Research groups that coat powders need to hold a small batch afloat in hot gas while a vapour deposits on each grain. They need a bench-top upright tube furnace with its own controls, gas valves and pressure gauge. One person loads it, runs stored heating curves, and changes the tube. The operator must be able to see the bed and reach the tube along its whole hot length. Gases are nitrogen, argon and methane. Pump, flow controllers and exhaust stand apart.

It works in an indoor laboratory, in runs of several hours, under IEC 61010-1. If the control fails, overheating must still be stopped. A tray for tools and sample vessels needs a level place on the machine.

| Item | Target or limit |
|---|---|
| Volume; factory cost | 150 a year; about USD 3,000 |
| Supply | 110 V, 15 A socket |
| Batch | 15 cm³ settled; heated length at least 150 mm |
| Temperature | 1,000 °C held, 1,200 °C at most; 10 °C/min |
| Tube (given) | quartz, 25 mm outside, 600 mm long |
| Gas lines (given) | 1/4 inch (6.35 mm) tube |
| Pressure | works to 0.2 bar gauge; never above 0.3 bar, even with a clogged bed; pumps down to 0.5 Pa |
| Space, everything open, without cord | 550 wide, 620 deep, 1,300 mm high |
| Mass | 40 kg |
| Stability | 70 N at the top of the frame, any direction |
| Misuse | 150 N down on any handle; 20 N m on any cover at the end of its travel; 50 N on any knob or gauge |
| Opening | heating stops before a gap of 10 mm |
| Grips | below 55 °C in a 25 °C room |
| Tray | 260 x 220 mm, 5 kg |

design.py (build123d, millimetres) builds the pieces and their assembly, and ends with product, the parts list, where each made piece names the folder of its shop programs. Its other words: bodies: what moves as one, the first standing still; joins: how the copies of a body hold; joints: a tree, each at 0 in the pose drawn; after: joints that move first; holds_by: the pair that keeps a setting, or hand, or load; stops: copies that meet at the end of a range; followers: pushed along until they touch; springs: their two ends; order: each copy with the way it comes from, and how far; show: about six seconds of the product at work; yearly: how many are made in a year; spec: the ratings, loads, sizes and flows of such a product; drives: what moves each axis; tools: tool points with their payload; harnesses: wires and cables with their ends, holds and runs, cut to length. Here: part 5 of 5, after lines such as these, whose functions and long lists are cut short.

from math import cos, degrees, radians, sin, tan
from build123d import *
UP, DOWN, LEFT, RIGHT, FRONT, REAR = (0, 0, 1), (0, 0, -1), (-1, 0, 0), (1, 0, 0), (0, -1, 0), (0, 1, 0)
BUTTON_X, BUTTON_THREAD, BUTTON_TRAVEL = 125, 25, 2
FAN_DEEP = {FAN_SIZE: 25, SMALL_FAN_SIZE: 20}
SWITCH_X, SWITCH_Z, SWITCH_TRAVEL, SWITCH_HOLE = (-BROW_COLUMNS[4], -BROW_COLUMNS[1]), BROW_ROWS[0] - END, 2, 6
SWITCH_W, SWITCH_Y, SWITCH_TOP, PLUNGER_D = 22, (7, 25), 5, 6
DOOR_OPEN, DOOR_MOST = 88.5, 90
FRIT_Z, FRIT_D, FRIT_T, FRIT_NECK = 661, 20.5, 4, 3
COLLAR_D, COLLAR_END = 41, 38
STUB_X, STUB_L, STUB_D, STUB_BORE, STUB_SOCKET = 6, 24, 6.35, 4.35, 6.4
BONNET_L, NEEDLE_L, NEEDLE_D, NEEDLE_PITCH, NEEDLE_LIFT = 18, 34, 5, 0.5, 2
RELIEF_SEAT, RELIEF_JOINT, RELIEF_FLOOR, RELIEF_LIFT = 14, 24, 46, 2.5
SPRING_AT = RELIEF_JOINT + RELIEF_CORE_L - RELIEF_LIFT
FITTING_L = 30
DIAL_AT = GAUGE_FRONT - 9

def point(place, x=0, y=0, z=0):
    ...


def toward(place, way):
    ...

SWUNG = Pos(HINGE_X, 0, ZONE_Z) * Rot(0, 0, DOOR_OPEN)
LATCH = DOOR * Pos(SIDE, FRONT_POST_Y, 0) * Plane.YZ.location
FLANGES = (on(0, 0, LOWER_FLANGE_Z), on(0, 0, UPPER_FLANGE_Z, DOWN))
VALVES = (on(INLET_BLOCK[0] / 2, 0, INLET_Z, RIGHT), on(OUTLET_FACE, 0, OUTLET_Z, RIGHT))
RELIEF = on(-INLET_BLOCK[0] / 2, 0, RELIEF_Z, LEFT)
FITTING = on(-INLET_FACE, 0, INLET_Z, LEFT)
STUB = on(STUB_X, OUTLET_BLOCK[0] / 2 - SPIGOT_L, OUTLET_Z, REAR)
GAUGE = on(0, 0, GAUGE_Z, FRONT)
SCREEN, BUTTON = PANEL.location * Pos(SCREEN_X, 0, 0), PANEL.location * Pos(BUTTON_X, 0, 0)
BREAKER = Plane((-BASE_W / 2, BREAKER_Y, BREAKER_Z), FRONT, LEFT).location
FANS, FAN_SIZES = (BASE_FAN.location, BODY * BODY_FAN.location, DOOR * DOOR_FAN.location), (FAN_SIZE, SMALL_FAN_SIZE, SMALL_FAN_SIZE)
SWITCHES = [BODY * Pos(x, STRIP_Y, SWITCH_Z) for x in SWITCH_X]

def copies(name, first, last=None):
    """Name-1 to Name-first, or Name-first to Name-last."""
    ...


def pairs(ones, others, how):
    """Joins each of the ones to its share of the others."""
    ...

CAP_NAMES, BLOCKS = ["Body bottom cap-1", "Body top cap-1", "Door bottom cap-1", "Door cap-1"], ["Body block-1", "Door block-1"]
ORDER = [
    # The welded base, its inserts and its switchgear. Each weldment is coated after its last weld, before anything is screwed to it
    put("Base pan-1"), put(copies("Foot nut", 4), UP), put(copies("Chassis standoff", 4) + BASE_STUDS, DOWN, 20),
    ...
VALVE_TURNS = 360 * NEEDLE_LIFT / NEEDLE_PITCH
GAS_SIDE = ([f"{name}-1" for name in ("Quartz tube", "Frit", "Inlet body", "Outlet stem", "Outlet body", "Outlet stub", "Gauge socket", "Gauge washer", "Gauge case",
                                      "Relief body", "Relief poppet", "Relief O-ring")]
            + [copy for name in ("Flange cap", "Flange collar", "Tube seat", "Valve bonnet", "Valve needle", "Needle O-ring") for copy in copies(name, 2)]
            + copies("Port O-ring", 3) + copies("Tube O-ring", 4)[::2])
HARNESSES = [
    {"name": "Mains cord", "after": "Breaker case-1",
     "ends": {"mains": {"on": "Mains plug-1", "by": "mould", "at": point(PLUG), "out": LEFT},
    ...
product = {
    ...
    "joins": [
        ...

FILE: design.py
        *pairs(copies("Block stud", 4), ["Body shell-1", CAP_NAMES[2]], "press"), *pairs(copies("Striker", 2), [CAP_NAMES[2]], "press"),
        *pairs(copies("Shell stud", 4), copies("Inner shell", 2), "press"),
        *pairs(copies("Shell stud", 5, 8), ["Inner shell-1"], "press"),
        *pairs(copies("Earth stud", 2, 3), copies("Inner shell", 2), "press"),
        ["Latch stop pin-1", "Front post-3", "press"], *pairs(copies("Tube seat", 2), copies("Flange cap", 2), "press"),
        *pairs(["Power supply-1", "Contactor-1", "Fuse holder-1"] + copies("Terminal block", 2) + copies("End clamp", 2), ["DIN rail-1"], "snap"),
        ["Column plug-1", "Column cap-1", "snap"], ["Door plug-1", "Door cap-1", "snap"], ["Breaker case-1", "Left side-1", "snap"],
        # Latch pivot, keeper, and the screws of hinges, stop, handle and knobs go in with threadlocker, which is not listed as a join
    ],
    "joints": [
        {"name": "door", "type": "hinge", "on": "frame", "moves": "door", "at": point(SWUNG), "axis": UP, "range": [-DOOR_OPEN, DOOR_MOST - DOOR_OPEN], "holds_by": "hand"},
        # The latch turns with the door open too; "after" is where it does its work
        {"name": "latch", "type": "hinge", "on": "door", "moves": "latch", "at": point(LATCH, z=8), "axis": toward(LATCH, UP), "range": [0, 180], "after": {"door": -DOOR_OPEN},
         "holds_by": ["Friction disc-1", "Latch-1"]},
        *[{"name": f"{name} valve", "type": "screw", "on": "frame", "moves": f"{name} needle", "at": point(valve, z=10), "axis": RIGHT, "pitch": NEEDLE_PITCH, "range": [0, VALVE_TURNS],
           "holds_by": [f"Needle O-ring-{k}", f"Valve bonnet-{k}"]} for k, name, valve in zip((1, 2), ("inlet", "outlet"), VALVES)],
        {"name": "relief valve", "type": "slide", "on": "frame", "moves": "poppet", "at": point(RELIEF, z=20), "axis": LEFT, "range": [0, RELIEF_LIFT], "holds_by": "load"},
        {"name": "gauge", "type": "hinge", "on": "frame", "moves": "pointer", "at": point(GAUGE, z=DIAL_AT - 3), "axis": REAR, "range": [-183, 87], "holds_by": "load"},
        {"name": "button", "type": "slide", "on": "frame", "moves": "button", "at": point(BUTTON), "axis": toward(BUTTON, DOWN), "range": [0, BUTTON_TRAVEL],
         "holds_by": ["Button case-1", "Button plunger-1"]},
        {"name": "breaker", "type": "hinge", "on": "frame", "moves": "rocker", "at": point(BREAKER, z=-2), "axis": toward(BREAKER, REAR), "range": [-10, 0],
         "holds_by": ["Breaker case-1", "Breaker rocker-1"]},
        *[{"name": f"door switch {k}", "type": "slide", "on": "frame", "moves": f"switch plunger {k}", "at": point(switch, y=sum(SWITCH_Y) / 2), "axis": REAR, "range": [0, SWITCH_TRAVEL + 1]}
          for k, switch in enumerate(SWITCHES, 1)],
        *[{"name": f"{name} fan", "type": "hinge", "on": carrier, "moves": f"{name} rotor", "at": point(fan, z=FAN_DEEP[size] / 2), "axis": toward(fan, UP)}
          for name, carrier, fan, size in zip(("base", "body", "door"), ("frame", "frame", "door"), FANS, FAN_SIZES)],
    ],
    "stops": [
        {"joint": "door", "at": -DOOR_OPEN, "between": BLOCKS[::-1]},
        {"joint": "door", "at": DOOR_MOST - DOOR_OPEN, "between": ["Door shell-1", "Door stop-1"]},
        *[{"joint": "latch", "at": at, "between": ["Latch-1", "Latch stop pin-1"]} for at in (0, 180)],
        *[{"joint": f"{name.lower()} valve", "at": at, "between": [f"Valve needle-{k}", other]} for k, name in ((1, "Inlet"), (2, "Outlet"))
          for at, other in ((0, f"{name} body-1"), (VALVE_TURNS, f"Valve bonnet-{k}"))],
        # The spring squeezes the poppet's soft O-ring by a tenth; vacuum draws it on by 0.2 to the stop on which it is drawn
        *[{"joint": "relief valve", "at": at, "between": ["Relief poppet-1", other]} for at, other in ((0, "Relief body-1"), (RELIEF_LIFT, "Relief cap-1"))],
    ],
    "followers": [{"joint": f"door switch {k}", "between": [f"Door switch plunger-{k}", f"Striker-{k}"], "toward": -1} for k in (1, 2)],
    "springs": [{"copy": "Relief spring-1", "from": ["poppet", point(RELIEF, z=SPRING_AT)], "to": ["frame", point(RELIEF, z=RELIEF_FLOOR)]}],
    # The large fan takes 2 W at 3000 rpm, the small ones 3 W at 5000 rpm; about a third of that reaches the rotor
    "drives": [{"joint": f"{name} fan", "by": [f"{fan} frame-1", f"{fan} rotor-1"], "rated": 0.002, "peak": 0.004, "speed": 6 * rpm, "brake": False}
               for name, fan, rpm in (("base", "Fan", 3000), ("body", "Body fan", 5000), ("door", "Door fan", 5000))],
    "tools": [{"on": "Frit-1", "at": [0, 0, FRIT_Z + FRIT_T], "payload_kg": 0.1}],
    "harnesses": HARNESSES,
    "order": ORDER,
    "show": [
        {"move": {"door": -DOOR_OPEN}, "seconds": 1.5},
        {"move": {"latch": 180}, "seconds": 0.7},
        {"move": {"button": BUTTON_TRAVEL}, "seconds": 0.3},
        {"move": {"inlet valve": 720, "outlet valve": 720, "gauge": 12, "base fan": 1440, "body fan": 2400, "door fan": 2400}, "seconds": 1.5},
        {"move": {"inlet valve": 0, "outlet valve": 0, "gauge": 0, "button": 0, "base fan": 2520, "body fan": 4200, "door fan": 4200}, "seconds": 1},
        {"move": {"latch": 0}, "seconds": 0.5},
        {"move": {"door": 0}, "seconds": 1.5},
    ],
    "spec": {
        "grams": 38000,
        "volts": 110, "watts": 1200, "range_c": [20, 1200],
        "mbar": 0.005,
        "bar": 0.2,
        "mates": [["Flange collar-1", "quick coupling 25", point(FLANGES[0], z=COLLAR_END), UP], ["Flange collar-2", "quick coupling 25", point(FLANGES[1], z=COLLAR_END), DOWN],
                  ["Quartz tube-1", "tube 25"], ["Inlet fitting-1", "quick coupling 6.35", point(FITTING, z=FITTING_L), LEFT],
                  ["Outlet stub-1", "weld end 6.35", point(STUB, z=STUB_L), REAR], ["Gauge socket-1", "G1/4"], ["Relief cap-1", "Rp 1/8"]],
        "vacuum": GAS_SIDE, "wetted": GAS_SIDE + ["Inlet fitting-1", "Fitting seal-1", "Relief cap-1", "Relief spring-1", "Exhaust O-ring-1"],
        # A hand that leans on the open door, swings it against its stop, or forces the latch
        "loads": [{"on": "Handle-1", "newtons": 150, "way": DOWN}, {"joint": "door", "newton_metres": 22}, {"joint": "latch", "newton_metres": 4}],
        "meets": ["N2", "Ar", "CH4"],
        "flows": [{"of": "nitrogen", "bar": 0.2, "in": point(FITTING, z=FITTING_L - 3), "out": point(STUB, z=STUB_L - 3),
                   "open": {"inlet valve": VALVE_TURNS, "outlet valve": VALVE_TURNS}, "shut": {"inlet valve": 0}, "bore": 2}],
        # Estimates. That of a lead rod is for its terminal, on an inner shell of 150 to 280 C; its welded end is as hot as a link
        "hot": {**dict.fromkeys(copies("Heating coil", 8), 1250), **dict.fromkeys(copies("Coil link", 6), 600), **dict.fromkeys(copies("Lead rod", 4), 250)},
    },
}
